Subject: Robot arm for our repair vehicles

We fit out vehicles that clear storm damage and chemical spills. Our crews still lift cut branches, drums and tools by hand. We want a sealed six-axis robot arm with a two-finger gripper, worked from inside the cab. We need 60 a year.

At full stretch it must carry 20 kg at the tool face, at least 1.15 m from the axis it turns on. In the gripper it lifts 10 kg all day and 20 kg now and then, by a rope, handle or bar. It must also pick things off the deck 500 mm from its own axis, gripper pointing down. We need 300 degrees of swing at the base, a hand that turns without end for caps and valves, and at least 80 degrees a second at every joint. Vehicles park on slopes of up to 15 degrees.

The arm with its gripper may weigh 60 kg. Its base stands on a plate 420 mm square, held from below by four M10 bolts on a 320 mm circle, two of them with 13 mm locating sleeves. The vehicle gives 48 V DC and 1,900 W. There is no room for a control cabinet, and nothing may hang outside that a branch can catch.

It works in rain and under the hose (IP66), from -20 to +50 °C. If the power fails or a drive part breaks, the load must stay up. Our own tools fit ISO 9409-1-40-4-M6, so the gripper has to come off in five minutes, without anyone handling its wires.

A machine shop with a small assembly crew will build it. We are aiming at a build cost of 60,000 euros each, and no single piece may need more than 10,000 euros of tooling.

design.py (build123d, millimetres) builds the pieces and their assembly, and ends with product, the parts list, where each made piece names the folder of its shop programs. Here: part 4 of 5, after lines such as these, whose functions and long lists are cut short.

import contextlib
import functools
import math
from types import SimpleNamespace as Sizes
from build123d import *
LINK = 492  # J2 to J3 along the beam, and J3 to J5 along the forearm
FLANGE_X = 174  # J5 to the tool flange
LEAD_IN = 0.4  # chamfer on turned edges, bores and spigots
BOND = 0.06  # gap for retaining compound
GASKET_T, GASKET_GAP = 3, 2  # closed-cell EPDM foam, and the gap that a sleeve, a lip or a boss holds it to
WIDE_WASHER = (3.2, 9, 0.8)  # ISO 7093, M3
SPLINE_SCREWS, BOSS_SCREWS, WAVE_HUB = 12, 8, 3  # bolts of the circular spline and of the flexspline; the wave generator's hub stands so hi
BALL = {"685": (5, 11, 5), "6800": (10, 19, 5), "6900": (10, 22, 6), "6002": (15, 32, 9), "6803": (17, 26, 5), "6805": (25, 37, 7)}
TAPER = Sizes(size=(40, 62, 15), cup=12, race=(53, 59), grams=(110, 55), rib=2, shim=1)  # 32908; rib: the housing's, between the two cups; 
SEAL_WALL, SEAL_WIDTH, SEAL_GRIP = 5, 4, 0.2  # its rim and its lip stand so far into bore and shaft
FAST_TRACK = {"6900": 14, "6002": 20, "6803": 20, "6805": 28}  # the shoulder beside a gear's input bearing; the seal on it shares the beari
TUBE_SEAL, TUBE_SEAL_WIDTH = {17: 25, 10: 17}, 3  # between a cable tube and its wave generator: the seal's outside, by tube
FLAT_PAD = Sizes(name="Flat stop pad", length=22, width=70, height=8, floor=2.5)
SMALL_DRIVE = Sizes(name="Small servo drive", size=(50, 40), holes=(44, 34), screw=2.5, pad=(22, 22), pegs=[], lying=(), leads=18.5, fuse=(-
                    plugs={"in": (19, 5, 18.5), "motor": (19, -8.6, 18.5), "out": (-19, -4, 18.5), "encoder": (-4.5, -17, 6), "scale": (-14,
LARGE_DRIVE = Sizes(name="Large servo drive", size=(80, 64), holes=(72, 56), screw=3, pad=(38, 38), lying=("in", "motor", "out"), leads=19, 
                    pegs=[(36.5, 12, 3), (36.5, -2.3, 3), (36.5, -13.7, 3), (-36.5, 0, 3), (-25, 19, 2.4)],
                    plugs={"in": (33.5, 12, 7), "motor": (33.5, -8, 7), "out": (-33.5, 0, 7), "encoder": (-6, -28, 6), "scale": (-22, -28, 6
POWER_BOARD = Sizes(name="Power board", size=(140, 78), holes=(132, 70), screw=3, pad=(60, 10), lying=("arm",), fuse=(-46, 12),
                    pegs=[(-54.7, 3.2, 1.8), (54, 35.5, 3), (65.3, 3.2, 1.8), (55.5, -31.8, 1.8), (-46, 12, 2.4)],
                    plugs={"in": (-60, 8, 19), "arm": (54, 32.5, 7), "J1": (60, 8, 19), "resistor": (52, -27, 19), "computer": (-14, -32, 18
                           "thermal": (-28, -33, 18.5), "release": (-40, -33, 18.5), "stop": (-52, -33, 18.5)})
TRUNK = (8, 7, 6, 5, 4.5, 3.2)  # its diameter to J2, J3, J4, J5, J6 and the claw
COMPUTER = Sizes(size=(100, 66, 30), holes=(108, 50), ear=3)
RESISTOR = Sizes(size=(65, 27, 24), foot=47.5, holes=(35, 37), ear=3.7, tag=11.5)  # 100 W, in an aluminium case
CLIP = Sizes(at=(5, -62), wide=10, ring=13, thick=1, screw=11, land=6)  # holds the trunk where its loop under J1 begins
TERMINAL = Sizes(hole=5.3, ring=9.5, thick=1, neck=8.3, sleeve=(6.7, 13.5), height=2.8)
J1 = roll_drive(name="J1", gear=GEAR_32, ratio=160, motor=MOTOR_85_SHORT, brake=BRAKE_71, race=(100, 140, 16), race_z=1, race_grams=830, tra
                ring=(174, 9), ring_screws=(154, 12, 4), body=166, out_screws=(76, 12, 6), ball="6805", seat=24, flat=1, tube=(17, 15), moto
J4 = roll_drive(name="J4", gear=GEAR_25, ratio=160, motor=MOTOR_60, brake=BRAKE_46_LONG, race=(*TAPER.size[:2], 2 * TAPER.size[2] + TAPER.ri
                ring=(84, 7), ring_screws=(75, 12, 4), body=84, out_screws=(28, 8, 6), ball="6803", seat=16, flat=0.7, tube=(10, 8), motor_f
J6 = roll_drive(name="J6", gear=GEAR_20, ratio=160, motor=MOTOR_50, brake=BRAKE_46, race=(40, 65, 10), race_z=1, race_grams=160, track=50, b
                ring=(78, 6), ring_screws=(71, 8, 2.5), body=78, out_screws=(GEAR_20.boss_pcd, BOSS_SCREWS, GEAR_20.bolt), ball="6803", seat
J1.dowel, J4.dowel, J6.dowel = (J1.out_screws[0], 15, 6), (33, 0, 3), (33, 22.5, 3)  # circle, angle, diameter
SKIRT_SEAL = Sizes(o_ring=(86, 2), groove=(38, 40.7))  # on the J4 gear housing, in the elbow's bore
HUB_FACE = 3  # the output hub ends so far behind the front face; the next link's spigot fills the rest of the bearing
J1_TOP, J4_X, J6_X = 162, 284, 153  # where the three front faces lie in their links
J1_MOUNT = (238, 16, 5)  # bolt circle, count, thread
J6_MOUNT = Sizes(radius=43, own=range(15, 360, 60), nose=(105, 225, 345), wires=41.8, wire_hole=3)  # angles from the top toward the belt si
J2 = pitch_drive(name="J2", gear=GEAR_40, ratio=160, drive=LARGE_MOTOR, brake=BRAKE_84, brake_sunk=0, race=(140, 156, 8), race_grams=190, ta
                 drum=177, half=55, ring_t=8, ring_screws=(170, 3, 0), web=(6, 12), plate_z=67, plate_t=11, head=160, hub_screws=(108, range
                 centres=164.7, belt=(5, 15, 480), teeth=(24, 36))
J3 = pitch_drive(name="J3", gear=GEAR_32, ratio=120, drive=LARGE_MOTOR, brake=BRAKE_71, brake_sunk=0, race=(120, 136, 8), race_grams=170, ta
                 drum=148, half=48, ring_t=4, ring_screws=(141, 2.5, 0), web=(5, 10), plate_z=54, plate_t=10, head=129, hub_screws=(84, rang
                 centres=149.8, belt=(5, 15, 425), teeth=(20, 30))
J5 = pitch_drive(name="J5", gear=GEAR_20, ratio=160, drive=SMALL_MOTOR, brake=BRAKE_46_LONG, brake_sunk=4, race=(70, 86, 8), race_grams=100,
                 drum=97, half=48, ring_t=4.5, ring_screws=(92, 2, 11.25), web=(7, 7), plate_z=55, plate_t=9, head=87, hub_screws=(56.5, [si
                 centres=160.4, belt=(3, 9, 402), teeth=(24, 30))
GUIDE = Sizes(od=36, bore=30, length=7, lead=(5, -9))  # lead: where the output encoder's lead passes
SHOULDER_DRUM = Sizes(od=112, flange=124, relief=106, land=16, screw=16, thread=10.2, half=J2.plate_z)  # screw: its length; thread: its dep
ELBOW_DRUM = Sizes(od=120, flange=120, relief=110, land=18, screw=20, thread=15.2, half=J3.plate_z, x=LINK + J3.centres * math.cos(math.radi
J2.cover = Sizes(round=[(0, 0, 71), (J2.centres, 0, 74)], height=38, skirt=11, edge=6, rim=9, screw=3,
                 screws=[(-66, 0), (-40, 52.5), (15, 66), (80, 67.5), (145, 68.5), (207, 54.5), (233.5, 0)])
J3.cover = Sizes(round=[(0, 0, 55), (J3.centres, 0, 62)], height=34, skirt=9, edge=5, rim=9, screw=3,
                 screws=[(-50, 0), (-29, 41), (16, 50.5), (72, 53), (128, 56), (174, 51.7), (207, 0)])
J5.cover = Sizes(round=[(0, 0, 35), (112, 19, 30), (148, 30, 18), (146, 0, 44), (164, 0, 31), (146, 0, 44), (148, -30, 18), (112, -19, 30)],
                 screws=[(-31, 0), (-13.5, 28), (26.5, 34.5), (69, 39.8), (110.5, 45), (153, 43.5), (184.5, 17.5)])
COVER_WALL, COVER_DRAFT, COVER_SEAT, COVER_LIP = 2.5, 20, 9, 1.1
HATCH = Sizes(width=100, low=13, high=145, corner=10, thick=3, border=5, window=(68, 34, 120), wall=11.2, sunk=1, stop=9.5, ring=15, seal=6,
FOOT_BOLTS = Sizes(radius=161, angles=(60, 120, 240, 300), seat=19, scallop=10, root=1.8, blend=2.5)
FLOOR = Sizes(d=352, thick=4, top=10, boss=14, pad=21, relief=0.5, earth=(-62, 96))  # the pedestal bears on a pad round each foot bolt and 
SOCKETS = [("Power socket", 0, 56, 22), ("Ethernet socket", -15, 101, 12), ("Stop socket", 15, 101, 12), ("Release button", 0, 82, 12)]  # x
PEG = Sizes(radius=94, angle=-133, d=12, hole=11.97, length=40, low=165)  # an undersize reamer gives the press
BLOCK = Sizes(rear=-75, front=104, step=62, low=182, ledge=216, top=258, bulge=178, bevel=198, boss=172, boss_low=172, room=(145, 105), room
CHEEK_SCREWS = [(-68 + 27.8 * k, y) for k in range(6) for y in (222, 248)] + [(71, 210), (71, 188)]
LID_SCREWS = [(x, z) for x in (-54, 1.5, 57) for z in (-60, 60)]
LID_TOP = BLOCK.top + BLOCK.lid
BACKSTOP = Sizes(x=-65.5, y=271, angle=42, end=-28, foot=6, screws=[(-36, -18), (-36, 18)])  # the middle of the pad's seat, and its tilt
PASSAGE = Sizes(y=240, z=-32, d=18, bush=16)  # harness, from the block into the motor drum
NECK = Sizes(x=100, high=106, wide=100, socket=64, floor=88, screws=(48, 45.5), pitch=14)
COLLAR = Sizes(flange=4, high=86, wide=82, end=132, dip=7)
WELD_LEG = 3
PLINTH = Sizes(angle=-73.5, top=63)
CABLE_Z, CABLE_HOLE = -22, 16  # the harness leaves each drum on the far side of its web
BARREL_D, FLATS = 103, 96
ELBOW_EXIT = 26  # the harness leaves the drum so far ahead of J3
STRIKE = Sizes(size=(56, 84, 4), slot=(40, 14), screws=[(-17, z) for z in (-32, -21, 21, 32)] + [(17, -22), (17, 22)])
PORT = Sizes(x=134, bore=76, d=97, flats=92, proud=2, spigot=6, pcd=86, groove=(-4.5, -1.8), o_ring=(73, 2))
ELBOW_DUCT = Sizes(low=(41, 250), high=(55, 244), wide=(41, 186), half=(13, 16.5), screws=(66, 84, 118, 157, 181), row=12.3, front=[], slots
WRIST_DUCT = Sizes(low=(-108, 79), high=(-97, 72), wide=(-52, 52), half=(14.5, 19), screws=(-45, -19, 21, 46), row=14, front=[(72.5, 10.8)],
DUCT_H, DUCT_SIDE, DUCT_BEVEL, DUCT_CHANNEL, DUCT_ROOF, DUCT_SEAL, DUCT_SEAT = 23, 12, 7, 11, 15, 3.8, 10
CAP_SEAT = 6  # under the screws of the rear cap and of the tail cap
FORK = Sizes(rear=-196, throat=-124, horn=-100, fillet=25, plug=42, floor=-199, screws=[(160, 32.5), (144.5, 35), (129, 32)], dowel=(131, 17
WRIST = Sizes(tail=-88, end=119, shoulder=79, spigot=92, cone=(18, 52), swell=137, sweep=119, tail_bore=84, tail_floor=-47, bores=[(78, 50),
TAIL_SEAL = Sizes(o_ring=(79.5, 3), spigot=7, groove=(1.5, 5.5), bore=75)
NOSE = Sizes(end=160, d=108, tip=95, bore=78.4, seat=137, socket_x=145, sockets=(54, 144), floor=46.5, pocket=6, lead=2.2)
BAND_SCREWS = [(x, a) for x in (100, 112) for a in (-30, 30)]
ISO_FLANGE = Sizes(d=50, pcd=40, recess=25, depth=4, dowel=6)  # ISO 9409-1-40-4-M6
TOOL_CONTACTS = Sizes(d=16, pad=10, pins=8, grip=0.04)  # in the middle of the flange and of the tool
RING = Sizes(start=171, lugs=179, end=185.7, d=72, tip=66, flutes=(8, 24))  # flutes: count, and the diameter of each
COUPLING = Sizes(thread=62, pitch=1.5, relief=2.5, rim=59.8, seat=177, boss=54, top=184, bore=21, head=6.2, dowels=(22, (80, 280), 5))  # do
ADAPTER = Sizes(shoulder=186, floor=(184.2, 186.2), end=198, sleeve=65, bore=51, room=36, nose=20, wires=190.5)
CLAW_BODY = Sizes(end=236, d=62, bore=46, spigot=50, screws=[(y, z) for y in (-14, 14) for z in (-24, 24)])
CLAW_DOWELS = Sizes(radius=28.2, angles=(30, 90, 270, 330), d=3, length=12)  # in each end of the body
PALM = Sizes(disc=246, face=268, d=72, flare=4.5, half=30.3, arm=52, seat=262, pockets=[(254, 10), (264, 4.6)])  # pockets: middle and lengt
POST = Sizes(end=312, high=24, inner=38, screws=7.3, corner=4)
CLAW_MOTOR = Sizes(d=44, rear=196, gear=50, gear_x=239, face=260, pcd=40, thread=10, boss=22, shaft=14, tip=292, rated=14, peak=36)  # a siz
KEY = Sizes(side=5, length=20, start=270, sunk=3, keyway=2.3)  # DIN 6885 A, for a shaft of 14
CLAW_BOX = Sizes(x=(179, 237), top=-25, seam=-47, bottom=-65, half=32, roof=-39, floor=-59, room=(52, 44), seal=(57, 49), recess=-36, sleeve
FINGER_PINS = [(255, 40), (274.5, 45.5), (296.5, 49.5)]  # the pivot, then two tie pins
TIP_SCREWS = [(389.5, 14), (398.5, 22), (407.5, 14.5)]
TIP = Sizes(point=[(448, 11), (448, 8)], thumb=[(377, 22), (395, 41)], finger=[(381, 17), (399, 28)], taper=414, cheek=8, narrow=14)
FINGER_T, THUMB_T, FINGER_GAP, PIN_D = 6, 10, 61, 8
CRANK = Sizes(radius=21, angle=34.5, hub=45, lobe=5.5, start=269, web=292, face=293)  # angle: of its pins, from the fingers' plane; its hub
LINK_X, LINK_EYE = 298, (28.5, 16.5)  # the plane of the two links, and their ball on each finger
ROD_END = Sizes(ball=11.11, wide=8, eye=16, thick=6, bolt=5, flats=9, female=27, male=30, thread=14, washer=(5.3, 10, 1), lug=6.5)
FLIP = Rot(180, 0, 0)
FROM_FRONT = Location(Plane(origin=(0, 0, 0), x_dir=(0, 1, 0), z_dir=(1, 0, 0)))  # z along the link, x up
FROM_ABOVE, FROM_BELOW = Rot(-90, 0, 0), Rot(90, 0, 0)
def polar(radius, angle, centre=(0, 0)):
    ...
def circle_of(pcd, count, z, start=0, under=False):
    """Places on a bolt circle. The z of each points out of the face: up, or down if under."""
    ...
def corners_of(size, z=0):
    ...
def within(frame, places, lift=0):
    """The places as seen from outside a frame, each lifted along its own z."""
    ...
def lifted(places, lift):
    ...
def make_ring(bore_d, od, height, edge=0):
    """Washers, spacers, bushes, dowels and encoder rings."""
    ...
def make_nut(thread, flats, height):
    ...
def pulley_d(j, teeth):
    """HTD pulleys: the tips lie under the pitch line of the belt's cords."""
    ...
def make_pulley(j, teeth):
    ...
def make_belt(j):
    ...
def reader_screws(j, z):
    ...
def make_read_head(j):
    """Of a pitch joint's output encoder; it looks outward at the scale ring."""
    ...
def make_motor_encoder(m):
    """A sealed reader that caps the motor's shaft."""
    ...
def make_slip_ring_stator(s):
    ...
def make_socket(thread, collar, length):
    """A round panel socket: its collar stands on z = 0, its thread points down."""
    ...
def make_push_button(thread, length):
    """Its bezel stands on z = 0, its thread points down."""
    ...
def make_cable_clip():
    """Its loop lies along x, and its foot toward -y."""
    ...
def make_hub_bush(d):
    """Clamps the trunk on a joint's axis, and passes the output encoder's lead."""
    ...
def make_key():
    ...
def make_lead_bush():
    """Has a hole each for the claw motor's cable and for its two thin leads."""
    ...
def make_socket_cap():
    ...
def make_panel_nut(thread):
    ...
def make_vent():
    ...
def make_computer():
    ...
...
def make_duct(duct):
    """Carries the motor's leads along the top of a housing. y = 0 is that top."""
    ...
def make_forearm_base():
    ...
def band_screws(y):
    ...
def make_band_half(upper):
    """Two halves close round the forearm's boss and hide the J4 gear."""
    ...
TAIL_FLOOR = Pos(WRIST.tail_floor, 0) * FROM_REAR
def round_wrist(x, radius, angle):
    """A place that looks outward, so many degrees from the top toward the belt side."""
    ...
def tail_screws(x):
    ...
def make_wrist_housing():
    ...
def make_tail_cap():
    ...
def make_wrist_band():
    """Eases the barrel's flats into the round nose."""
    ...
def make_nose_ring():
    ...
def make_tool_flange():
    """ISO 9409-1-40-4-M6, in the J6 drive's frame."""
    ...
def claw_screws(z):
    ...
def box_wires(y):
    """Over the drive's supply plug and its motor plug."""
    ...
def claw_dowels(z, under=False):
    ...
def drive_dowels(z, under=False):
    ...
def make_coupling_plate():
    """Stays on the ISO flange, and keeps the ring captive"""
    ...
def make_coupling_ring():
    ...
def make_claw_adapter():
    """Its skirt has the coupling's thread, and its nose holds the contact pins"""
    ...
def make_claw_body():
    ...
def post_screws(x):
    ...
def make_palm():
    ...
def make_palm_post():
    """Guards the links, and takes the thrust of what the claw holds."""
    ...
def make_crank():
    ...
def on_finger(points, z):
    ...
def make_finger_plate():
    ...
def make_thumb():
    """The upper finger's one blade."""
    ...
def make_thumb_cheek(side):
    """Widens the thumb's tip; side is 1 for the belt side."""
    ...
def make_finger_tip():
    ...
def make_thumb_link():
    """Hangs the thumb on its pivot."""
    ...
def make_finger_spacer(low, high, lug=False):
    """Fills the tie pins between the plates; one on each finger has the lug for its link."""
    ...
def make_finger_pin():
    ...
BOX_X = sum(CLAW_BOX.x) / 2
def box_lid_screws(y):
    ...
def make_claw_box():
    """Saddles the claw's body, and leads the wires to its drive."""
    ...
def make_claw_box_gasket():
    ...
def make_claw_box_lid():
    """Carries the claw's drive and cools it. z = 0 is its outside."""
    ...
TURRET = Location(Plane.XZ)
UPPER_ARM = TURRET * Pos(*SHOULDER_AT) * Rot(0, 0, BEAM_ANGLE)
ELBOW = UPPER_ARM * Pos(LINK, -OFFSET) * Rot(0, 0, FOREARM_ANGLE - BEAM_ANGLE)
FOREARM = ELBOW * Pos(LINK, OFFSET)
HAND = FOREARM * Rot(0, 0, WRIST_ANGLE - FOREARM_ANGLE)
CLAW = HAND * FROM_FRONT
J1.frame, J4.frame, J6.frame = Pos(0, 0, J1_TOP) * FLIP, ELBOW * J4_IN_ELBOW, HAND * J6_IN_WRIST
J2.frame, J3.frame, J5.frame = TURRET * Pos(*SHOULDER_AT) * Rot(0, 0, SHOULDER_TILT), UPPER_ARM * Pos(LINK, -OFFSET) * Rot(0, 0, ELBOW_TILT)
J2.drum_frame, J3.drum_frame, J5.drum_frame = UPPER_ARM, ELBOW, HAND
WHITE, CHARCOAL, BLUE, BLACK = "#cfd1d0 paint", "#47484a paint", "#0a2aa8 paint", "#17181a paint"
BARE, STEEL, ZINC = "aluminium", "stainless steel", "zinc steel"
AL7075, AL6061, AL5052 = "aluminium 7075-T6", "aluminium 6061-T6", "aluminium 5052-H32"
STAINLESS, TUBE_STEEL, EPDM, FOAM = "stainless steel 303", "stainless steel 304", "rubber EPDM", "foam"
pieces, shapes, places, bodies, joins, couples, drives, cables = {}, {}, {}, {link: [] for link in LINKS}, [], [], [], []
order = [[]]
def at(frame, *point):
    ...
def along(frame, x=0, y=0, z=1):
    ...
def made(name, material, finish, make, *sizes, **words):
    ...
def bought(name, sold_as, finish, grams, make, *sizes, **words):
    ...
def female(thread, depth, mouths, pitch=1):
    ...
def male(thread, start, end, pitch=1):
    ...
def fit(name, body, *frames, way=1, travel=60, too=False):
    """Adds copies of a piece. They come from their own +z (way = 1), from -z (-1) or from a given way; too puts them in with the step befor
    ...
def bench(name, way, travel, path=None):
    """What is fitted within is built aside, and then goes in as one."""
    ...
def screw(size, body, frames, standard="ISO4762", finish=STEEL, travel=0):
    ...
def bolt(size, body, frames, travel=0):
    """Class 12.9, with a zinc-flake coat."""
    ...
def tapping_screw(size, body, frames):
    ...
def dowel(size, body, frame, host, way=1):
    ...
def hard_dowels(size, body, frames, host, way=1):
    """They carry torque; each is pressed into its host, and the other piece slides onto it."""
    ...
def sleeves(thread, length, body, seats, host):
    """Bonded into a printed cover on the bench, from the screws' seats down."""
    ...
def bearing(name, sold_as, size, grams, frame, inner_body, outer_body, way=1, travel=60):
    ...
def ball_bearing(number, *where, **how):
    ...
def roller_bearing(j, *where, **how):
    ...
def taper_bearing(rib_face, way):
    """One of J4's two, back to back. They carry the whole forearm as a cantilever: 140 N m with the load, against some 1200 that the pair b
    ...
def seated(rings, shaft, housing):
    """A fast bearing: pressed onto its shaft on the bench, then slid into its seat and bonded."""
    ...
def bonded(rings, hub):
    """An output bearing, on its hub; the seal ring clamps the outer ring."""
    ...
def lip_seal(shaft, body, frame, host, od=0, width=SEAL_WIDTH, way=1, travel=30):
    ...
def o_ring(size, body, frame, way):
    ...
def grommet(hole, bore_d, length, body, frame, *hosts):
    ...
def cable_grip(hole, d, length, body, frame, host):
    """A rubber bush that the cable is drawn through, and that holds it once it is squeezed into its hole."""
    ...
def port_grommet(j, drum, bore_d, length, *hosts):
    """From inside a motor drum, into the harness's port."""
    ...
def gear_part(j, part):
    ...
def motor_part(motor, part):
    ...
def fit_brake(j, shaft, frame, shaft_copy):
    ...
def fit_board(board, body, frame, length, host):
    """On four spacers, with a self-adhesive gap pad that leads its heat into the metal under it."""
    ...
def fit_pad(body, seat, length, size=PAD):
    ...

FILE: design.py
def reduces(j, wave, flexspline, stator, rotor, motor, belt=1):
    """The gear's ratio, and what the motor gives at the joint with 65% efficiency, as far as the gear may carry it."""
    couples.append({"follows": j.input, "drive": j.name, "ratio": -j.ratio, "between": [wave, flexspline], "unit": True})
    given, (_, mean, peak) = 0.65 * motor.torque * j.ratio * belt, j.gear.torque[j.ratio]
    drives.append({"joint": j.name, "by": [stator, rotor], "rated": min(int(given), mean), "peak": min(int(2.2 * given), peak), "speed": j.speed, "brake": True})


def build_roll_drive(j):
    n, f, gear = j.name, j.frame, j.gear
    up = lambda z: f * Pos(0, 0, z)
    _, od, width = BALL[j.ball]
    j.housing = housing = fit(made(f"{n} gear housing", AL7075, WHITE if j is J1 else BARE, make_gear_housing, j), j.fixed, f)
    with bench(f"{n} output", along(f, z=1 if j is J4 else -1), 170):
        j.hub = fit(made(f"{n} output hub", AL7075, BARE, make_output_hub, j), j.moving, f)
        tube = fit(made(f"{n} cable tube", TUBE_STEEL, STEEL, make_cable_tube, j), j.moving, f, way=-1, travel=150)
        bonded(taper_bearing(up(TAPER_RIB[1]), -1) if j is J4 else roller_bearing(j, up(j.race_z), j.moving, j.fixed, way=-1), j.hub)
    if j is J4:  # the front cone slides on the hub; the forearm's shoulder presses it home through the shim as its spigot lands
        taper_bearing(up(TAPER_RIB[0]) * FLIP, 1)
        fit(bought("Preload shim", f"shim ring DIN 988, {j.race[0]} x {j.track} x {TAPER.shim}, ground to size on assembly", "bright steel", 5, make_ring, j.race[0], j.track, TAPER.shim, material="hardened steel"),
            j.moving, up(j.race_z - TAPER.shim), way=-1)
        o_ring(SKIRT_SEAL.o_ring, j.fixed, up(sum(SKIRT_SEAL.groove) / 2), 1)
    ring = fit(made(f"{n} seal ring", AL6061, WHITE if j is J6 else BLACK, make_roll_seal_ring, j), j.fixed, f, way=-1)
    j.bolts = within(f, seal_ring_screws(j, j.ring_screws[2] - j.ring[1]))
    if j.flange:
        bolt((j.ring_screws[2], 10), j.fixed, j.bolts)
    lip_seal(j.track, j.fixed, up(SEAL_WIDTH - j.ring[1]) * FLIP, ring)
    if j is J6:
        dowel((j.dowel[2], 12), j.moving, f * output_dowel(j, HUB_FACE + 7, under=True)[0], j.hub)
        with bench("tool flange", along(f, z=-1), 60):
            build_tool_flange()
    flexspline = fit(gear_part(j, "flexspline"), j.moving, up(j.spline_z), travel=130)
    bolt((gear.bolt, {5: 22, 6: 14, 8: 16}[gear.bolt]), j.moving, within(f, circle_of(gear.boss_pcd, BOSS_SCREWS, j.boss_z + gear.boss_t)), travel=130)
    fit(gear_part(j, "circular spline"), j.fixed, up(j.spline_z), travel=120)
    with bench(f"{n} motor", along(f), 120):
        can = fit(made(f"{n} motor housing", AL6061, BARE, make_motor_housing, j), j.fixed, f)
        stator = fit(motor_part(j.motor, "stator"), j.fixed, up(j.stack_z), way=-1)
        with bench(f"{n} rotor", along(f, z=-1), 90):
            shaft = fit(made(f"{n} rotor shaft", STAINLESS, STEEL, make_rotor_shaft, j), j.input, f)
            rotor = fit(motor_part(j.motor, "rotor"), j.input, up(j.stack_z), way=-1, travel=70)
            seated(ball_bearing(j.ball, up(j.wall_z), j.input, j.fixed), shaft, can)
        with bench(f"{n} front bearing", along(f, z=-1), 40):  # pressed on by its inner ring, with the shaft's rear end on the anvil
            plate = fit(made(f"{n} bearing plate", AL6061, BARE, make_bearing_plate, j), j.fixed, f)
            seated(ball_bearing(j.ball, up(j.motor_z - width), j.input, j.fixed), shaft, plate)
            lip_seal(FAST_TRACK[j.ball], j.fixed, up(j.motor_z + 0.5), plate, od)
        wave = fit(gear_part(j, "wave generator"), j.input, up(j.spline_z), way=-1)
        lip_seal(j.tube[0], j.input, up(j.spline_z), wave, TUBE_SEAL[j.tube[0]], TUBE_SEAL_WIDTH, way=-1)
    if j.flange:
        bolt((gear.screw, {3: 25, 5: 35}[gear.screw]), j.fixed, within(f, circle_of(gear.pcd, SPLINE_SCREWS, j.motor_z + j.motor_flange, 15)))
    else:
        bolt((4, 85), j.fixed, j.bolts[::3])
    fit_brake(j, j, up(j.brake_z), shaft)
    name, sold_as = f"Dual encoder {j.seat}", f"dual absolute ring encoder {j.encoder_d}, 17 bit motor and 20 bit output, 3.3 V"
    fast = fit(bought(f"{name} motor ring", sold_as, "black", 8, make_ring, j.seat + BOND, j.encoder_d - 2, 3, material="magnetised steel"), j.input, up(j.cap_z + 0.5))
    slow = fit(bought(f"{name} output ring", sold_as, "black", 4, make_ring, j.tube[0] + BOND, j.tube[0] + 8, 2.5, material="magnetised steel"), j.moving, up(j.cap_z + 4))
    with bench(f"{n} encoder", along(f), 30):
        cap = fit(made(f"Encoder cap {j.brake.od}", AL6061, BARE, make_encoder_cap, J1 if j is J1 else J4), j.fixed, up(j.cap_z - (J1 if j is J1 else J4).cap_z))
        reader = fit(bought(f"{name} reader", sold_as, "green", 3, make_ring, j.tube[0] + 9, j.encoder_d, 3, material="potted circuit board"), j.fixed, up(j.cap_z + 4), way=-1)
    screw((j.brake.screw, {"J1": 30, "J4": 25, "J6": 20}[n]), j.fixed, within(f, circle_of(j.brake.pcd, 3, j.cap_z + 2, 60)))
    if s := j.slip_ring:
        sold_as = f"capsule slip ring {s.body} x {s.length}, {s.ways} at 60 V"
        fit(bought(f"{s.name} stator", sold_as, "black plastic", s.grams[0], make_slip_ring_stator, s, material="PBT"), j.fixed, up(j.end_z))
        core = fit(bought(f"{s.name} rotor", sold_as, "gold", s.grams[1], make_ring, 0, s.rotor - BOND, s.length + 5, 0.3, material="gold-plated brass"), j.moving, up(j.cap_z + 2.8), too=True)
        screw((2, 4), j.fixed, within(f, circle_of(s.pcd, 3, j.end_z + s.flange_t)))
        joins.append([core, tube, "glue"])
    joins.extend([[tube, j.hub, "glue"], [wave, shaft, "glue"], [stator, can, "glue"], [rotor, shaft, "glue"], [fast, shaft, "glue"], [slow, tube, "glue"], [reader, cap, "glue"]])
    reduces(j, wave, flexspline, stator, rotor, j.motor)


@contextlib.contextmanager
def fit_output(j, seat_z, length, dowel_length, dowel_z):
    """Dowel and screws, from the next link into an output hub."""
    dowel((j.dowel[2], dowel_length), j.moving, j.frame * output_dowel(j, dowel_z, under=True)[0], j.hub)
    yield
    bolt((j.out_screws[2], length), j.moving, within(j.frame, output_places(j, seat_z, under=True)))


def build_drum(j, drum):
    """Fills a drum with its gear, hubs, bearings and seals. Each hub gets its bearings on the bench, and slides in with them."""
    n, f, d, gear, m = j.name, j.frame, j.drum_frame, j.gear, j.drive
    od = BALL[m.ball][1]
    j.flexspline = fit(gear_part(j, "flexspline"), j.moving, d * Pos(0, 0, j.spline_z), travel=80)
    bolt((gear.bolt, 2 * gear.bolt), j.moving, within(d, circle_of(gear.boss_pcd, BOSS_SCREWS, j.web_z + gear.boss_t)))
    with bench(f"{n} gear hub", along(f), 80):
        near = fit(made(f"{n} gear hub", AL7075, WHITE, make_gear_hub, j), j.fixed, f * Pos(0, 0, j.plate_z))
        bonded(roller_bearing(j, d * Pos(0, 0, j.race_z), j.fixed, j.moving), near)
        fit(gear_part(j, "circular spline"), j.fixed, f * Pos(0, 0, j.spline_z), way=-1)
        bolt((gear.screw, {3: 12, 5: 22, 6: 25}[gear.screw]), j.fixed, within(f, circle_of(gear.pcd, SPLINE_SCREWS, j.spline_z, 15, under=True)))
        with bench(f"{n} input", along(f, z=-1), 100):
            j.shaft = fit(made(f"{n} input shaft", STAINLESS, STEEL, make_input_shaft, j), j.input, f)
            seated(ball_bearing(m.ball, f * Pos(0, 0, j.ball_z), j.input, j.fixed), j.shaft, near)
        lip_seal(FAST_TRACK[m.ball], j.fixed, f * Pos(0, 0, j.ball_z - 0.5 - SEAL_WIDTH), near, od, way=-1, travel=70)
        j.wave = fit(gear_part(j, "wave generator"), j.input, f * Pos(0, 0, j.spline_z), way=-1, travel=70)
        seated(ball_bearing(j.tail, d * Pos(0, 0, j.web_z - 2), j.input, j.moving, way=-1, travel=20), j.shaft, drum)
    sold_as, face = f"absolute ring encoder {j.room}, 20 bit, 3.3 V", f * FLIP * Pos(0, 0, j.plate_z - j.hub_t) * FLIP
    scale_ring = fit(bought(f"{n} encoder scale", sold_as, "black", round(j.room / 5), make_ring, j.race[0] + 5, j.room - BOND, 5, material="magnetised steel"), j.moving, face * Pos(0, 0, 0.5), way=-1)
    with bench(f"{n} cable hub", along(f, z=-1), 40):
        far = fit(made(f"{n} cable hub", AL7075, WHITE, make_cable_hub, j), j.fixed, f * FLIP * Pos(0, 0, j.plate_z))
        bonded(bearing(f"Thin bearing {j.race[0]}", "thin section ball bearing {} x {} x {}".format(*j.race), j.race, j.race_grams, d * FLIP * Pos(0, 0, j.race_z), j.fixed, j.moving), far)
        guide = fit(made("Cable guide", AL6061, BARE, make_cable_guide), j.fixed, f * FLIP * Pos(0, 0, j.plate_z + 2))
        bush = bought(f"Hub bush {j.trunk}", f"rubber cable bush with two holes, {j.trunk} and 2, for a hole of {GUIDE.bore}", "black rubber", 5, make_hub_bush, j.trunk, material=EPDM)
        joins.append([fit(bush, j.fixed, f * FLIP * Pos(0, 0, j.plate_z + 2 - GUIDE.length), travel=20), guide, "press"])
        fit(bought(f"{n} encoder read head", sold_as, "green", 4, make_read_head, j, material="potted circuit board"), j.fixed, face)
        screw((2, 8), j.fixed, within(face, reader_screws(j, 5)))
    joins.extend([[j.wave, j.shaft, "glue"], [scale_ring, drum, "glue"], [guide, far, "glue"]])
    j.hubs = (near, far)
    for side in (d, d * FLIP):
        ring = fit(made(f"{n} seal ring", AL6061, BLACK, make_seal_ring, j), j.moving, side * Pos(0, 0, j.half))
        thread = j.ring_screws[1]
        screw((thread, 14 if j is J2 else 10), j.moving, within(side, ring_screws(j, j.half + j.ring_t)), "ISO7380" if thread > 2 else "ISO4762")
        lip_seal(j.race[0], j.moving, side * Pos(0, 0, j.half + j.ring_t - SEAL_WIDTH), ring)


def build_belt_motor(j):
    m, f, body = j.drive, j.frame * Pos(j.centres, 0, j.plate_z + j.drive.let_in), f"{j.name} motor"
    up = lambda z: f * Pos(0, 0, z)
    with bench(f"{j.name} motor", along(f, z=-1), 180):
        can = fit(made(f"{m.name} can", AL6061, BARE, make_motor_can, m), j.fixed, f)
        j.stator = fit(motor_part(m.motor, "stator"), j.fixed, up(m.stack_z), way=-1)
        with bench(f"{j.name} rotor", along(f, z=-1), 110):
            j.motor_shaft = fit(made(f"{m.name} shaft", STAINLESS, STEEL, make_motor_shaft, m, j.belt[1]), body, f)
            j.rotor = fit(motor_part(m.motor, "rotor"), body, up(m.stack_z), way=-1)
            seated(ball_bearing(m.ball, up(-m.wall), body, j.fixed), j.motor_shaft, can)
            rear = ball_bearing(m.ball, up(m.back_z + 2), body, j.fixed, way=-1, travel=20)
        with bench(f"{j.name} shield", along(f, z=-1), 30):
            shield = fit(made(f"{m.name} shield", AL6061, BARE, make_motor_shield, m), j.fixed, f)
            grommet(m.lead + 3, m.lead + 0.6, m.wall, j.fixed, f * shield_lead_hole(m), shield)
        sold_as = f"absolute shaft encoder {m.encoder[0]}, 17 bit, 3.3 V"
        magnet = fit(bought(f"{m.name} encoder ring", sold_as, "black", 2, make_ring, 6 + BOND, 13, 3, material="magnetised steel"), body, up(m.back_z - 4), way=-1)
        fit(bought(f"{m.name} encoder reader", sold_as, "black plastic", 6, make_motor_encoder, m, material="PBT"), j.fixed, up(m.back_z) * FLIP)
        screw((2.5, 8), j.fixed, within(f, circle_of(m.encoder[1], 2, m.back_z - 2, under=True)))
    seated(rear, j.motor_shaft, shield)
    joins.extend([[j.stator, can, "glue"], [j.rotor, j.motor_shaft, "glue"], [shield, can, "press"], [magnet, j.motor_shaft, "glue"]])
    seats = within(f, motor_screws(m, j.plate_t - m.let_in))
    sold_as = "large plain washer {} x {} x {}, hardened to 300 HV, ISO 7093".format(*m.washer)
    fit(bought(f"Slot washer M{m.screws[1]}", sold_as, ZINC, 0, make_ring, *m.washer, material="steel"), j.fixed, *seats, travel=20)  # each bridges its slot
    bolt(m.screws[1:], j.fixed, lifted(seats, m.washer[2]))


def bolt_hub(j, side):
    """side 0 is the belt side."""
    f, thread = j.frame * (FLIP if side else Location()), j.hub_screws[2]
    dowel((4, 16), j.fixed, f * hub_dowel(j, j.plate_z - 7.5)[0], j.hubs[side])
    bolt((thread, 16 if j is J2 else 12), j.fixed, within(f, hub_screws(j, j.outside - thread)))


def bolt_plate(j, side):
    f = j.frame * (FLIP if side else Location())
    for place in drum_dowels(j, j.plate_z - 7.5):
        dowel((4, 16), j.fixed, f * place, j.base)
    bolt((4, {"J2": SHOULDER_DRUM.screw, "J3": ELBOW_DRUM.screw, "J5": 12}[j.name]), j.fixed, within(f, drum_screws(j, j.outside - 4)))


def close_pitch_joint(j, far_plate):
    """Brake, belt, drive board and both covers."""
    f, m, (pitch, width, length) = j.frame, j.drive, j.belt
    fit_brake(j, m, f * Pos(0, 0, j.brake_z), j.shaft)
    screw((j.brake.screw, 25 if j.brake.length > 18 else 20), j.fixed, within(f, circle_of(j.brake.pcd, 3, j.brake_z + j.brake.length - j.brake.screw, 60)))
    wheels = []
    for teeth, x, body in ((j.teeth[1], 0, j.input), (j.teeth[0], j.centres, f"{j.name} motor")):
        seat, r, grub = f * Pos(x, 0, j.pulley_z), pulley_d(j, teeth) / 2, (pitch, pitch + 1)
        name = bought(f"Pulley {pitch}M {teeth}T", f"timing pulley HTD {pitch}M, {teeth} teeth, {width} mm belt, D bore {m.seat}", BARE, 0, make_pulley, j, teeth, material="aluminium",
                      threads=female(pitch, r - m.seat / 2 + m.flat, [Pos(r, 0, width / 2 + 1.5) * FROM_FRONT]))
        wheels.append(fit(name, body, seat, travel=30))
        screw(grub, body, [seat * Pos(m.seat / 2 - m.flat + grub[1], 0, width / 2 + 1.5) * FROM_FRONT], "ISO4026", travel=round(r + 4))
    belt = fit(bought(f"{j.name} belt", f"timing belt HTD {pitch}M, {width} wide, endless, {length} long", "black rubber", round(length * width * pitch / 1100), make_belt, j, material="rubber CR"),
               j.fixed, f * Pos(0, 0, j.pulley_z + 1.5))
    order[-1][-1] = {"put": [belt], "in_place": "wound"}  # it is endless: it goes on round the second pulley, and the motor is then slid back in its slots
    couples.append({"follows": f"{j.name} motor", "drive": j.input, "between": wheels[::-1], "belt": belt})
    reduces(j, j.wave, j.flexspline, j.stator, j.rotor, m.motor, j.teeth[1] / j.teeth[0])
    j.plugs = fit_board(j.board, j.fixed, f * FLIP * Pos(j.board_x, 0, j.board_z), 8 if j.board_sunk else 10, far_plate)
    for name, side in (("near", f), ("far", f * FLIP)):
        face = side * Pos(0, 0, j.outside)
        seats = within(face, cover_screws(j, COVER_SEAT))
        fit(made(f"{j.name} cover gasket", FOAM, "black rubber", make_cover_gasket, j), j.fixed, face, travel=40)
        with bench(f"{j.name} {name} cover", along(face), 40):
            sleeves(j.cover.screw, COVER_SEAT, j.fixed, seats, fit(made(f"{j.name} cover", "PA12", CHARCOAL, make_cover, j), j.fixed, face))
        screw((j.cover.screw, 14 if j is J5 else 16), j.fixed, seats)


def foam_frame(name, make):
    """It is cut flat like the other gaskets, and bends as it is fitted."""
    return bought(name, f"closed-cell EPDM foam {GASKET_T} mm, cut to a frame", "black rubber", 2, make, material=FOAM)


def build_base():
    here = Location()
    fit(made("Pedestal", "aluminium A356", WHITE, make_pedestal), "base", here)
    with bench("J1 drive", [0, 0, 1], 150):
        build_roll_drive(J1)
        fit(made("Stop block", AL7075, WHITE, make_stop_block), "base", J1.frame * STOP_SEAT, travel=20)
        bolt((6, 16), "base", within(J1.frame * STOP_SEAT, stop_block_screws(-J1.flange[2])))
    screw((5, 16), "base", circle_of(*J1_MOUNT[:2], J1_TOP, 11.25), finish=WHITE)
    with bench("floor", [0, 0, -1], 60):
        floor = fit(made("Floor plate", AL6061, BARE, make_floor_plate), "base", here)
        fit(made("Floor gasket", FOAM, "black rubber", make_floor_gasket), "base", Pos(0, 0, FLOOR.thick))
        fit(bought("Computer", "fanless embedded computer with Ethernet switch, CAN port, two analogue inputs and digital I/O, 24 V 15 W", "black", 260, make_computer, material="aluminium"), "base", on_floor("computer"))
        screw((3, 8), "base", within(on_floor("computer"), corners_of(COMPUTER.holes, COMPUTER.ear)))
        supply = fit_board(POWER_BOARD, "base", on_floor("power"), 10, floor)
        J1.plugs = fit_board(LARGE_DRIVE, "base", on_floor("drive"), 10, floor)
        fit(bought("Brake resistor", "wirewound braking resistor in an aluminium case, 3.9 ohm, 100 W, with thermal switch", "gold", 120, make_resistor, material="aluminium"), "base", on_floor("resistor"))
        screw((4, 8), "base", within(on_floor("resistor"), corners_of(RESISTOR.holes, RESISTOR.ear)))
        fit(bought("Cable clip", f"cushioned P-clip for a cable of {TRUNK[0]}, M4", "zinc steel", 4, make_cable_clip, material="steel with an EPDM liner"), "base", Pos(*CLIP.at, FLOOR.top))
        screw((4, 6), "base", [CLIP_SCREW * Pos(0, 0, CLIP.thick)])
        fit(bought("Earth lug", "insulated crimp lug for an M5 stud, 6 mm2", "yellow plastic", 1.6, make_ring_terminal, material="copper, tinned"), "base", EARTH)
        screw((5, 6), "base", [EARTH * Pos(0, 0, TERMINAL.thick)])
    fit(bought("Washer M8", "ISO7089 M8", STEEL, 0, make_ring, 8.4, 16, 1.6), "base", *foot_bolts(FOOT_BOLTS.seat), travel=20)
    screw((8, 20), "base", foot_bolts(FOOT_BOLTS.seat + 1.6), finish="blackened steel")
    for quarter in QUARTERS:
        fit(foam_frame("Hatch gasket", make_hatch_gasket), "base", quarter, way=along(quarter, 0, 1, 0))
    seats, sleeve = hatch_screws(HATCH.sunk), HATCH.thick + GASKET_GAP - HATCH.sunk
    with bench("socket hatch", [0, 1, 0], 40):
        sleeves(4, sleeve, "base", seats, fit(made("Socket hatch", "PA12", WHITE, make_hatch, True), "base", here))
        for (name, x, z, thread), sold_as in zip(SOCKETS, ["circular power connector M22, 2 poles and earth, panel, 60 V, 45 A", "circular connector M12 X, 8 pins, panel, Ethernet",
                                                           "circular connector M12 A, 5 pins, panel, 60 V, 4 A", "panel push button 12 mm, momentary, flush, 2 A, IP67"]):
            shape = (make_push_button, thread, 12) if "button" in name else (make_socket, thread, 12, 12)
            fit(bought(name, sold_as, "nickel", 9 if "button" in name else 2 * thread, *shape, material="brass", threads=male(thread, [0, 0, 0], [0, 0, -12])), "base", socket_place(x, z))
            panel_nut(thread, "base", socket_place(x, z) * Pos(0, 0, -3) * FLIP)
    for k, quarter in enumerate(QUARTERS):
        if k:
            with bench(f"hatch {k}", along(quarter, 0, 1, 0), 40):
                sleeves(4, sleeve, "base", within(quarter, seats), fit(made("Hatch", "PA12", WHITE, make_hatch), "base", quarter))
        screw((4, 10), "base", within(quarter, seats), "ISO7380", "blackened steel")
    return supply


def panel_nut(thread, body, frame):
    fit(bought(f"Panel nut M{thread}", f"panel nut M{thread} x 1", "nickel", round(thread / 3), make_panel_nut, thread, material="brass", threads=female(thread, 3, [Pos(0, 0, 3)])), body, frame, travel=12)


def build_turret():
    body, b = "turret", BLOCK
    with fit_output(J1, J1_TOP - b.well, 25, 20, HUB_FACE + 10), bench("turret block", [0, 0, 1], 40):
        block = fit(made("Turret block", AL7075, WHITE, make_turret_block), body, TURRET)
        peg = fit(bought("Stop peg", "hardened dowel pin 12 m6 x 40, steel, ISO 8734", "ground steel", 36, make_ring, 0, PEG.d + 0.012, PEG.length, 0.8, material="hardened steel, 60 HRC"), body, Pos(*polar(PEG.radius, PEG.angle), PEG.low), way=-1)
    joins.append([peg, block, "press"])
    grommet(b.hole, 16, 10, body, TURRET * Pos(0, b.well) * FROM_ABOVE, block)
    fit(made("Turret gasket", FOAM, "black rubber", make_turret_gasket), body, TURRET * Pos(0, b.top - GASKET_GAP) * FROM_ABOVE)
    fit(made("Turret lid", AL5052, WHITE, make_turret_lid), body, TURRET * Pos(0, b.top) * FROM_ABOVE)
    screw((3, 10), body, within(TURRET, on_block(LID_SCREWS, LID_TOP)), "ISO7380", WHITE)
    fit(made("Backstop", AL6061, WHITE, make_backstop), body, TURRET, way=[0, 0, 1])
    screw((4, 10), body, within(TURRET, on_block(BACKSTOP.screws, LID_TOP + BACKSTOP.foot)), finish=WHITE)
    fit_pad(body, TURRET * BACKSTOP_SEAT, 8)
    with bench("near cheek", [1, 0, 0], 190):
        J2.base = fit(made("Shoulder motor drum", AL6061, WHITE, make_motor_drum, SHOULDER_DRUM), body, J2.frame * Pos(J2.centres, 0))
        fit(made("Near cheek", AL7075, WHITE, make_cheek, 1), body, TURRET * Pos(0, 0, J2.plate_z))
        bolt_plate(J2, 0)
    screw((5, 20), body, [TURRET * Pos(x, y, J2.outside) for x, y in CHEEK_SCREWS], finish=WHITE)
    port_grommet(J2, SHOULDER_DRUM, TRUNK[0], PASSAGE.bush, J2.base, block)  # squeezed into drum and block, it seals the harness's way across the cradle's gap and grips the trunk
    with bench("root drum", along(TURRET, z=-1), 200):
        drum = fit(made("Root drum", AL7075, WHITE, make_root_drum), "upper arm", UPPER_ARM)
        cable_grip(CABLE_HOLE, TRUNK[1], 8, "upper arm", UPPER_ARM * Pos(NECK.floor - 6, 0, CABLE_Z) * FROM_FRONT, drum)
        build_drum(J2, drum)
    bolt_hub(J2, 0)
    build_belt_motor(J2)
    far_cheek = fit(made("Far cheek", AL7075, WHITE, make_cheek, -1), body, TURRET * FLIP * Pos(0, 0, J2.plate_z))
    screw((5, 20), body, [TURRET * Pos(x, y, -J2.outside) * FLIP for x, y in CHEEK_SCREWS], finish=WHITE)
    bolt_hub(J2, 1)
    bolt_plate(J2, 1)
    close_pitch_joint(J2, far_cheek)

def close_fork(j, name, drum):
    """The filled drum on its near plate, then the motor and the far plate."""
    between_horns = [along(j.frame, z=3), along(j.frame, -320, 0, 0)] if j is J5 else None
    with bench(f"{name} housing", along(j.frame), 150, between_horns):
        build_drum(j, drum())
        fit(made(f"Near {name} plate", AL7075, WHITE, make_side_plate, j, True), j.fixed, j.frame * Pos(0, 0, j.plate_z))
        bolt_hub(j, 0)
    bolt_plate(j, 0)
    build_belt_motor(j)
    far_plate = fit(made(f"Far {name} plate", AL7075, WHITE, make_side_plate, j, False), j.fixed, j.frame * FLIP * Pos(0, 0, j.plate_z))
    bolt_plate(j, 1)
    bolt_hub(j, 1)
    close_pitch_joint(j, far_plate)


def build_upper_arm():
    body, f, ahead = "upper arm", UPPER_ARM, along(UPPER_ARM, 1, 0, 0)
    with bench("welded arm", ahead, 30):  # TIG fillet welds all round; the collar's is dressed flush
        beam = fit(made("Beam", AL6061, WHITE, make_beam), body, f)
        collar = fit(made("Collar", AL6061, WHITE, make_collar), body, f, way=along(f, -1, 0, 0))
        J3.base = drum = fit(made("Elbow motor drum", AL6061, WHITE, make_motor_drum, ELBOW_DRUM), body, J3.frame * Pos(J3.centres, 0), way=ahead)
        gussets = [fit(made("Gusset", AL6061, WHITE, make_gusset), body, side, way=along(side, 0, 1, 0)) for side in (f, f * FLIP)]
        for side in (f, f * FLIP):
            for name, make, way in (("Gusset weld", make_gusset_weld, along(side, 0, 1, 0)), ("Beam weld", make_beam_weld, along(side))):
                bead = bought(name, f"TIG filler rod ER4043, laid as a {WELD_LEG} mm fillet", WHITE, 0, make, material=AL6061)
                joins.append([fit(bead, body, side, way=way, travel=40), drum, "weld"])
    joins.extend([[collar, beam, "weld"], [drum, beam, "weld"], *[[gusset, host, "weld"] for gusset in gussets for host in (beam, drum)]])
    port_grommet(J3, ELBOW_DRUM, 14, 6, drum)
    for k, aside in enumerate([(0, 80, 0), (0, -80, 0), (0, 0, 80), (0, 0, -80)]):  # each row comes in from its own side
        screw((4, 12), body, within(f, neck_screws(NECK.x + COLLAR.flange)[k::4]), finish=WHITE)
        order[-1][-1] = {"put": order[-1][-1]["put"], "path": [along(f, 14, 0, 0), along(f, *aside)]}
    fit_pad(body, f * ROOT_PAD_SEAT, 8)
    saddle = f * Pos(ELBOW_DRUM.x, 0) * Rot(0, 0, PLINTH.angle + 90) * FROM_BELOW
    fit(made("Plinth", AL6061, WHITE, make_plinth), body, saddle)
    fit_pad(body, saddle * Pos(0, 0, PLINTH.top), 10, FLAT_PAD)
    close_fork(J3, "elbow", elbow_housing)


def elbow_housing():
    housing = fit(made("Elbow housing", AL7075, WHITE, make_elbow_housing), "elbow", ELBOW)
    cable_grip(CABLE_HOLE, TRUNK[2], 6, "elbow", ELBOW * Pos(ELBOW_EXIT, 61.5, CABLE_Z) * FROM_ABOVE, housing)
    fit(made("Strike plate", AL7075, WHITE, make_strike_plate), "elbow", ELBOW * BELLY_FACE)
    screw((4, 8), "elbow", within(ELBOW * BELLY_FACE, [Pos(x, y, STRIKE.size[2] - 2) for x, y in STRIKE.screws]), "ISO7380")
    return housing


def build_elbow():
    body, f = "elbow", ELBOW
    with bench("J4 drive", along(f, 1, 0, 0), 150):
        build_roll_drive(J4)
    bolt((4, 95), body, J4.bolts[1::3] + J4.bolts[2::3])
    for face in within(f, PORT_FACES):
        with bench(f"port {len(places.get('Port cover', [])) + 1}", along(face), 30):
            cover = fit(made("Port cover", AL6061, WHITE, make_port_cover), body, face)
            o_ring(PORT.o_ring, body, face * Pos(0, 0, sum(PORT.groove) / 2), -1)
            if cover.endswith("-1"):
                J4.plugs = fit_board(SMALL_DRIVE, body, face * PORT_BOARD, 8, cover)
        screw((3, 8), body, within(face, port_screws(PORT.proud)), "ISO7380")
    fit(foam_frame("Rear gasket", make_rear_gasket), body, f, way=along(f * BACK_FACE))
    with bench("rear cap", along(f * BACK_FACE), 40):
        sleeves(3, CAP_SEAT, body, within(f, rear_cap_screws(CAP_SEAT)), fit(made("Rear cap", "PA12", BLUE, make_rear_cap), body, f))
        fit(bought("Vent", "low membrane vent M12 x 1, head 18 x 6, IP68", "black plastic", 4, make_vent, material="PA6", threads=male(12, [0, 0, 0], [0, 0, -7])), body, f * VENT_SEAT)
        panel_nut(12, body, f * VENT_SEAT * Pos(0, 0, -2.5) * FLIP)
    screw((3, 12), body, within(f, rear_cap_screws(CAP_SEAT)))
    fit_duct("Elbow duct", ELBOW_DUCT, body, f * Pos(0, ELBOW_TOP))


def fit_duct(name, duct, body, frame):
    fit(made(f"{name} gasket", FOAM, "black rubber", make_duct_gasket, duct), body, frame * FROM_ABOVE)
    seats = within(frame, duct_screws(duct, DUCT_SEAT))
    with bench(name.lower(), along(frame, 0, 1, 0), 60):
        sleeves(3, DUCT_SEAT, body, seats, fit(made(name, "PA12", CHARCOAL, make_duct, duct), body, frame))
    screw((3, 16), body, seats)


def build_forearm():
    body, f = "forearm", FOREARM
    with fit_output(J4, J4_X - LINK - FORK.floor, 25, 12, HUB_FACE + 6):
        J5.base = base = fit(made("Forearm base", AL7075, WHITE, make_forearm_base), body, f, way=along(f, 1, 0, 0))
    plug = fit(bought("Sealing cap", "rubber end plug for a bore of 42, 4 thick", "black rubber", 8, make_ring, 0, FORK.plug + 0.8, 4, 0.5, material="rubber NBR"), body, f * Pos(FORK.throat - 4.4, 0) * FROM_FRONT, travel=30)
    halves = [fit(made(name, "PA12", BLUE, make_band_half, side > 0), body, f, way=along(f, 0, side, 0)) for name, side in (("Lower band", -1), ("Upper band", 1))]
    tapping_screw((2.2, 9.5), body, within(f, band_screws(4)))
    joins.extend([[plug, base, "press"], *[[half, base, "clamp"] for half in halves]])
    close_fork(J5, "wrist", wrist_housing)


def wrist_housing():
    body, f = "wrist", HAND
    housing = fit(made("Wrist housing", AL7075, WHITE, make_wrist_housing), body, f)
    cable_grip(12, J5.trunk, 6, body, f * TAIL_FLOOR * Pos(0, -WRIST.cable_z, -6), housing)
    J6.plugs = fit_board(SMALL_DRIVE, body, f * TAIL_FLOOR, 10, housing)
    seats = within(f, tail_screws(WRIST.tail - CAP_SEAT))
    with bench("tail cap", along(f, -1, 0, 0), 40):
        sleeves(3, CAP_SEAT, body, seats, fit(made("Tail cap", "PA12", CHARCOAL, make_tail_cap), body, f))
        o_ring(TAIL_SEAL.o_ring, body, f * Pos(WRIST.tail + sum(TAIL_SEAL.groove) / 2, 0) * FROM_FRONT, 1)
    screw((3, 12), body, seats)
    return housing


def build_wrist():
    body, f, ahead = "wrist", HAND, along(HAND, 1, 0, 0)
    fit(made("Wrist band", "PA12", BLUE, make_wrist_band), body, f, way=ahead)
    screw((3, 6), body, [f * round_wrist(x, NOSE.d / 2 - 5.5, angle) for x, angle in BAND_SCREWS], finish="blackened steel")
    with bench("J6 drive", ahead, 100):
        build_roll_drive(J6)
    bolt((3, 12), body, within(J6.frame, wrist_ring(J6_MOUNT.own, J6.flange[1] + 3)))
    nose = fit(made("Nose ring", AL6061, WHITE, make_nose_ring), body, f, way=ahead)
    screw((3, 25), body, within(J6.frame, wrist_ring(J6_MOUNT.nose, J6_X - NOSE.seat)))
    for angle in NOSE.sockets:
        name = bought("Tool socket", "circular connector 8 mm, 4 pins, knurled press-in shank, sealed, 60 V DC, 3 A", "nickel", 6, make_socket, 8.04, 5.5, 3, material="brass")
        socket = fit(name, body, f * round_wrist(NOSE.socket_x, NOSE.floor, angle))
        joins.append([socket, nose, "press"])
        if angle == NOSE.sockets[0]:
            cap = bought("Socket cap", "push-on dust cap for an 8 mm socket", "black plastic", 1, make_socket_cap, material="TPE")
            joins.append([fit(cap, body, f * round_wrist(NOSE.socket_x, NOSE.floor + 2.5, angle)), socket, "press"])
    fit_duct("Wrist duct", WRIST_DUCT, body, f * Pos(0, FLATS / 2))


def build_tool_flange():
    """Pad and dowel are pressed in with the bare flange's back on the anvil, so that no press force passes through J6's bearing or gear."""
    flange = fit(made("Tool flange", STAINLESS, BLACK, make_tool_flange), "tool", J6.frame)
    tool_contacts("Tool contact pad", "sealed contact pad", TOOL_CONTACTS.pad, FLIP, flange, -1)
    dowel((ISO_FLANGE.dowel, 12), "tool", CLAW * Pos(ISO_FLANGE.pcd / 2, 0, FLANGE_X - 5.5), flange)


def tool_contacts(name, kind, length, turn, host, way):
    """The two halves meet in the flange's recess, and part when the claw's ring is undone; the dowels clock them."""
    c = TOOL_CONTACTS
    bought(name, f"{kind} connector {c.d} mm, 6 ways, press-in, 60 V DC, 2 A, IP67", "black plastic", 4, make_ring, 0, c.d + c.grip, length, LEAD_IN, material="PBT with gold-plated contacts")
    joins.append([fit(name, "tool", CLAW * Pos(0, 0, FLANGE_X - ISO_FLANGE.depth) * turn, way=way, travel=20), host, "press"])


def link_ends(side):
    """The centres of a link's two balls; side is the frame of its finger."""
    return Vector(at(side, LINK_X, *polar(-CRANK.radius, CRANK.angle))), Vector(at(side, LINK_X, LINK_EYE[0], -LINK_EYE[1]))


FINGERS = {"thumb": HAND, "finger": HAND * FLIP}


def build_finger(body, palm):
    """Built on the bench as far as it can be, then hung on its pivot pin."""
    f, half, mid = FINGERS[body], FINGER_GAP / 2, THUMB_T / 2
    crank_ball, finger_ball = link_ends(f)
    run, across = (finger_ball - crank_ball).normalized(), Vector(along(f, 1, 0, 0))
    e, female_end, male_end = ROD_END, "rod end M5, female, bore 5, 5.3 kN", "rod end M5, male, bore 5, 4.2 kN"
    washer = bought("Hard washer M5", "ISO7089 M5", ZINC, 0, make_ring, *e.washer)  # 300 HV
    lug = f * Pos(LINK_X, LINK_EYE[0])
    pin = made("Finger pin", STAINLESS, STEEL, make_finger_pin)
    for side in (1, -1):
        bush = bought("Pivot bush", "wrapped plain bush 8 x 10 x 12", "bronze", 3, make_ring, PIN_D, PIN_D + 2, 12, 0.3, material="bronze")
        joins.append([fit(bush, "tool", f * Pos(*FINGER_PINS[0], side * (PALM.half - 6) - 6), way=side, travel=30), palm, "press"])
    fit(pin, body, f * Pos(*FINGER_PINS[0], -half), travel=70)
    eye = Location(Plane(crank_ball, run, across))
    fit(washer, "crank", eye * Pos(0, 0, CRANK.face - LINK_X), travel=20)
    with bench(body, along(f, 1, 0, 0), 60):
        fit(made("Lug spacer", AL7075, BLACK, make_finger_spacer, -half, -mid, True), body, f)
        fit(washer, body, lug * Pos(0, 0, e.wide / 2 - LINK_EYE[1]), way=-1, travel=30)
        with bench(f"{body} link", along(f, z=-1), 40):
            fit(bought("Female rod end", female_end, "zinc steel", 14, make_rod_end, True, material="steel", threads=female(e.bolt, e.thread, [Pos(e.female, 0, 0) * FROM_FRONT])), f"{body} link", eye)
            fit(bought("Female rod end ball", female_end, "chrome", 4, make_rod_end_ball, material="bearing steel"), "crank", eye, too=True)
            fit(bought("Male rod end", male_end, "zinc steel", 9, make_rod_end, False, material="steel", threads=male(e.bolt, [e.male, 0, 0], [e.eye / 2 + 2, 0, 0])), f"{body} link",
                Location(Plane(finger_ball, -run, run.cross(across))), way=list(run), travel=20)
            fit(bought("Male rod end ball", male_end, "chrome", 4, make_rod_end_ball, material="bearing steel"), body, lug * Pos(0, 0, -LINK_EYE[1]), too=True)
        bolt((e.bolt, 22), body, [lug * Pos(0, 0, -LINK_EYE[1] - e.wide / 2) * FLIP])
        fit(bought("Nut M5 class 12", "ISO4032 M5", ZINC, 0, make_nut, e.bolt, 8, 4.7), body, lug * Pos(0, 0, -mid), travel=15)
        fit(pin, body, *within(f, on_finger(FINGER_PINS[1:], -half)), travel=70)
        if body == "thumb":
            fit(made("Thumb", AL7075, BLACK, make_thumb), body, f * Pos(0, 0, -mid))
            for name, side, turn in (("Near thumb cheek", 1, Location()), ("Far thumb cheek", -1, FLIP)):
                fit(made(name, AL7075, BLACK, make_thumb_cheek, side), body, f * Pos(0, 0, side * mid), way=side)
                screw((3, 12), body, [f * place * turn for place in on_finger(TIP_SCREWS, side * (mid + TIP.cheek))])
            fit(made("Short spacer", AL7075, BLACK, make_finger_spacer, mid, half), body, f)
        else:
            fit(made("Long spacer", AL7075, BLACK, make_finger_spacer, -mid, half), body, f)
    bolt((e.bolt, 20), "crank", [eye * Pos(0, 0, e.wide / 2)])
    for side, low, turn in ((1, half, Location()), (-1, -half - FINGER_T, FLIP)):
        plate = made("Thumb link", AL7075, BLACK, make_thumb_link) if body == "thumb" else made("Finger plate", AL7075, BLACK, make_finger_plate)
        fit(plate, body, f * Pos(0, 0, low), way=side)
        screw((5, 12), body, [f * place * turn for place in on_finger(FINGER_PINS, side * (half + FINGER_T))], "ISO7380")
        if body == "finger":
            if side > 0:
                fit(made("Finger tip", AL7075, BLACK, make_finger_tip), body, f, way=-1, travel=70)
            screw((3, 12), body, [f * place * turn for place in on_finger(TIP_SCREWS, side * (half + FINGER_T))])


def build_coupling():
    """The arm's half: the ring goes over the flange's neck, and the plate is bolted on in front of it."""
    body, f, c = "tool", CLAW, COUPLING
    fit(made("Coupling ring", AL7075, BLACK, make_coupling_ring, threads=female(c.thread, RING.end - c.seat, [Pos(0, 0, RING.end)], c.pitch)), body, f)
    with bench("coupling plate", along(f), 30):
        hard_dowels((c.dowels[2], 12), body, within(f, drive_dowels(c.top - 6)), fit(made("Coupling plate", STAINLESS, STEEL, make_coupling_plate), body, f))
    bolt((6, 12), body, within(f, circle_of(ISO_FLANGE.pcd, 4, c.top - c.head, 45)))


def build_claw():
    body, f, ahead, m, c, pin = "tool", CLAW, along(CLAW), CLAW_MOTOR, COUPLING, (CLAW_DOWELS.d, CLAW_DOWELS.length)
    adapter = fit(made("Claw adapter", AL6061, BLACK, make_claw_adapter, threads=male(c.thread, [0, 0, c.seat], [0, 0, ADAPTER.shoulder - c.relief], c.pitch)), body, f)
    tool_contacts("Tool contact pins", "spring-pin", TOOL_CONTACTS.pins, Location(), adapter, -1)
    supply, leads = within(HAND, box_wires(CLAW_BOX.recess + CLAW_BOX.sleeve[1]))
    cable_grip(CLAW_BOX.sleeve[0], TRUNK[5], CLAW_BOX.sleeve[1], body, supply, adapter)
    bush = bought("Lead bush", "rubber cable bush with three holes, for a hole of {}, {} long".format(*CLAW_BOX.sleeve), "black rubber", 0.9, make_lead_bush, material=EPDM)
    joins.append([fit(bush, body, leads, travel=35), adapter, "press"])
    with bench("claw body", ahead, 30):
        barrel = fit(made("Claw body", AL6061, BLACK, make_claw_body), body, f)
        hard_dowels(pin, body, within(f, claw_dowels(ADAPTER.end + pin[1] / 2, under=True) + claw_dowels(CLAW_BODY.end - pin[1] / 2)), barrel)
    with bench("palm", ahead, 80):
        palm = fit(made("Palm", AL7075, BLACK, make_palm), body, HAND)
        sold_as = f"brushless servo actuator {m.gear} mm with strain wave gear, 48 V, 100 to 1, {m.rated} N m mean, {m.peak} peak, with encoder and brake"
        case = fit(bought("Claw motor", sold_as, "black", 430, make_claw_motor, material="steel", threads=female(4, m.thread, circle_of(m.pcd, 4, m.face))), body, f, way=-1, travel=70)
        shaft = fit(bought("Claw motor shaft", sold_as, "bright steel", 55, make_claw_motor_shaft, material="steel"), "crank", f, too=True)
        bolt((4, 12), body, within(f, circle_of(m.pcd, 4, PALM.face - 4)))
    screw((3, 70), body, within(f, claw_screws(PALM.seat)))
    key = bought("Key", "parallel key DIN6885 A {0} x {0} x {1}, steel C45".format(KEY.side, KEY.length), "bright steel", 4, make_key, material="steel C45")
    fit(key, "crank", f * KEY_SEAT, travel=15)
    fit(made("Crank", AL7075, BLACK, make_crank), "crank", f)
    screw((6, 10), "crank", [f * Pos(m.shaft / 2 - KEY.sunk + KEY.side + 10, 0, CRANK.start + 8) * FROM_FRONT], "ISO4026", travel=30)
    drives.append({"joint": "claw", "by": [case, shaft], "rated": m.rated, "peak": m.peak, "speed": 150, "brake": True})
    for finger in FINGERS:
        build_finger(finger, palm)
    for side in (HAND, HAND * FLIP):
        fit(made("Palm post", AL7075, BLACK, make_palm_post), body, side)
        screw((4, 45), body, within(side, post_screws(POST.end - 4)))
    fit(made("Claw box", "PA12", "#2c2d2f paint", make_claw_box), body, HAND, way=along(HAND, 0, -1, 0))
    seats = [HAND * Pos(x, CLAW_BOX.roof) * FROM_BELOW for x in CLAW_BOX.screws]
    fit(bought("Wide washer M3", "large plain washer {} x {} x {}, stainless, ISO 7093".format(*WIDE_WASHER), STEEL, 0.3, make_ring, *WIDE_WASHER, material=TUBE_STEEL), body, *seats, travel=20)
    screw((3, 16), body, lifted(seats, WIDE_WASHER[2]))
    lid = HAND * Pos(BOX_X, CLAW_BOX.bottom) * FROM_ABOVE
    with bench("claw drive", along(lid, z=-1), 30):
        tray = fit(made("Claw box lid", AL6061, "#2c2d2f paint", make_claw_box_lid), body, lid)
        plugs = fit_board(SMALL_DRIVE, body, lid * Pos(0, 0, CLAW_BOX.floor - CLAW_BOX.bottom) * Rot(0, 0, 180), 8, tray)
        fit(made("Claw box gasket", FOAM, "black rubber", make_claw_box_gasket), body, lid * Pos(0, 0, CLAW_BOX.seam - CLAW_BOX.bottom))
    tapping_screw((2.9, 13), body, within(HAND, box_lid_screws(CLAW_BOX.seam - 5)))
    return plugs


def from_above(plug, z):
    """Straight down into an upright plug in the pedestal."""
    (body, end), = plug
    return [(body, Vector(end.X, end.Y, z)), *plug]
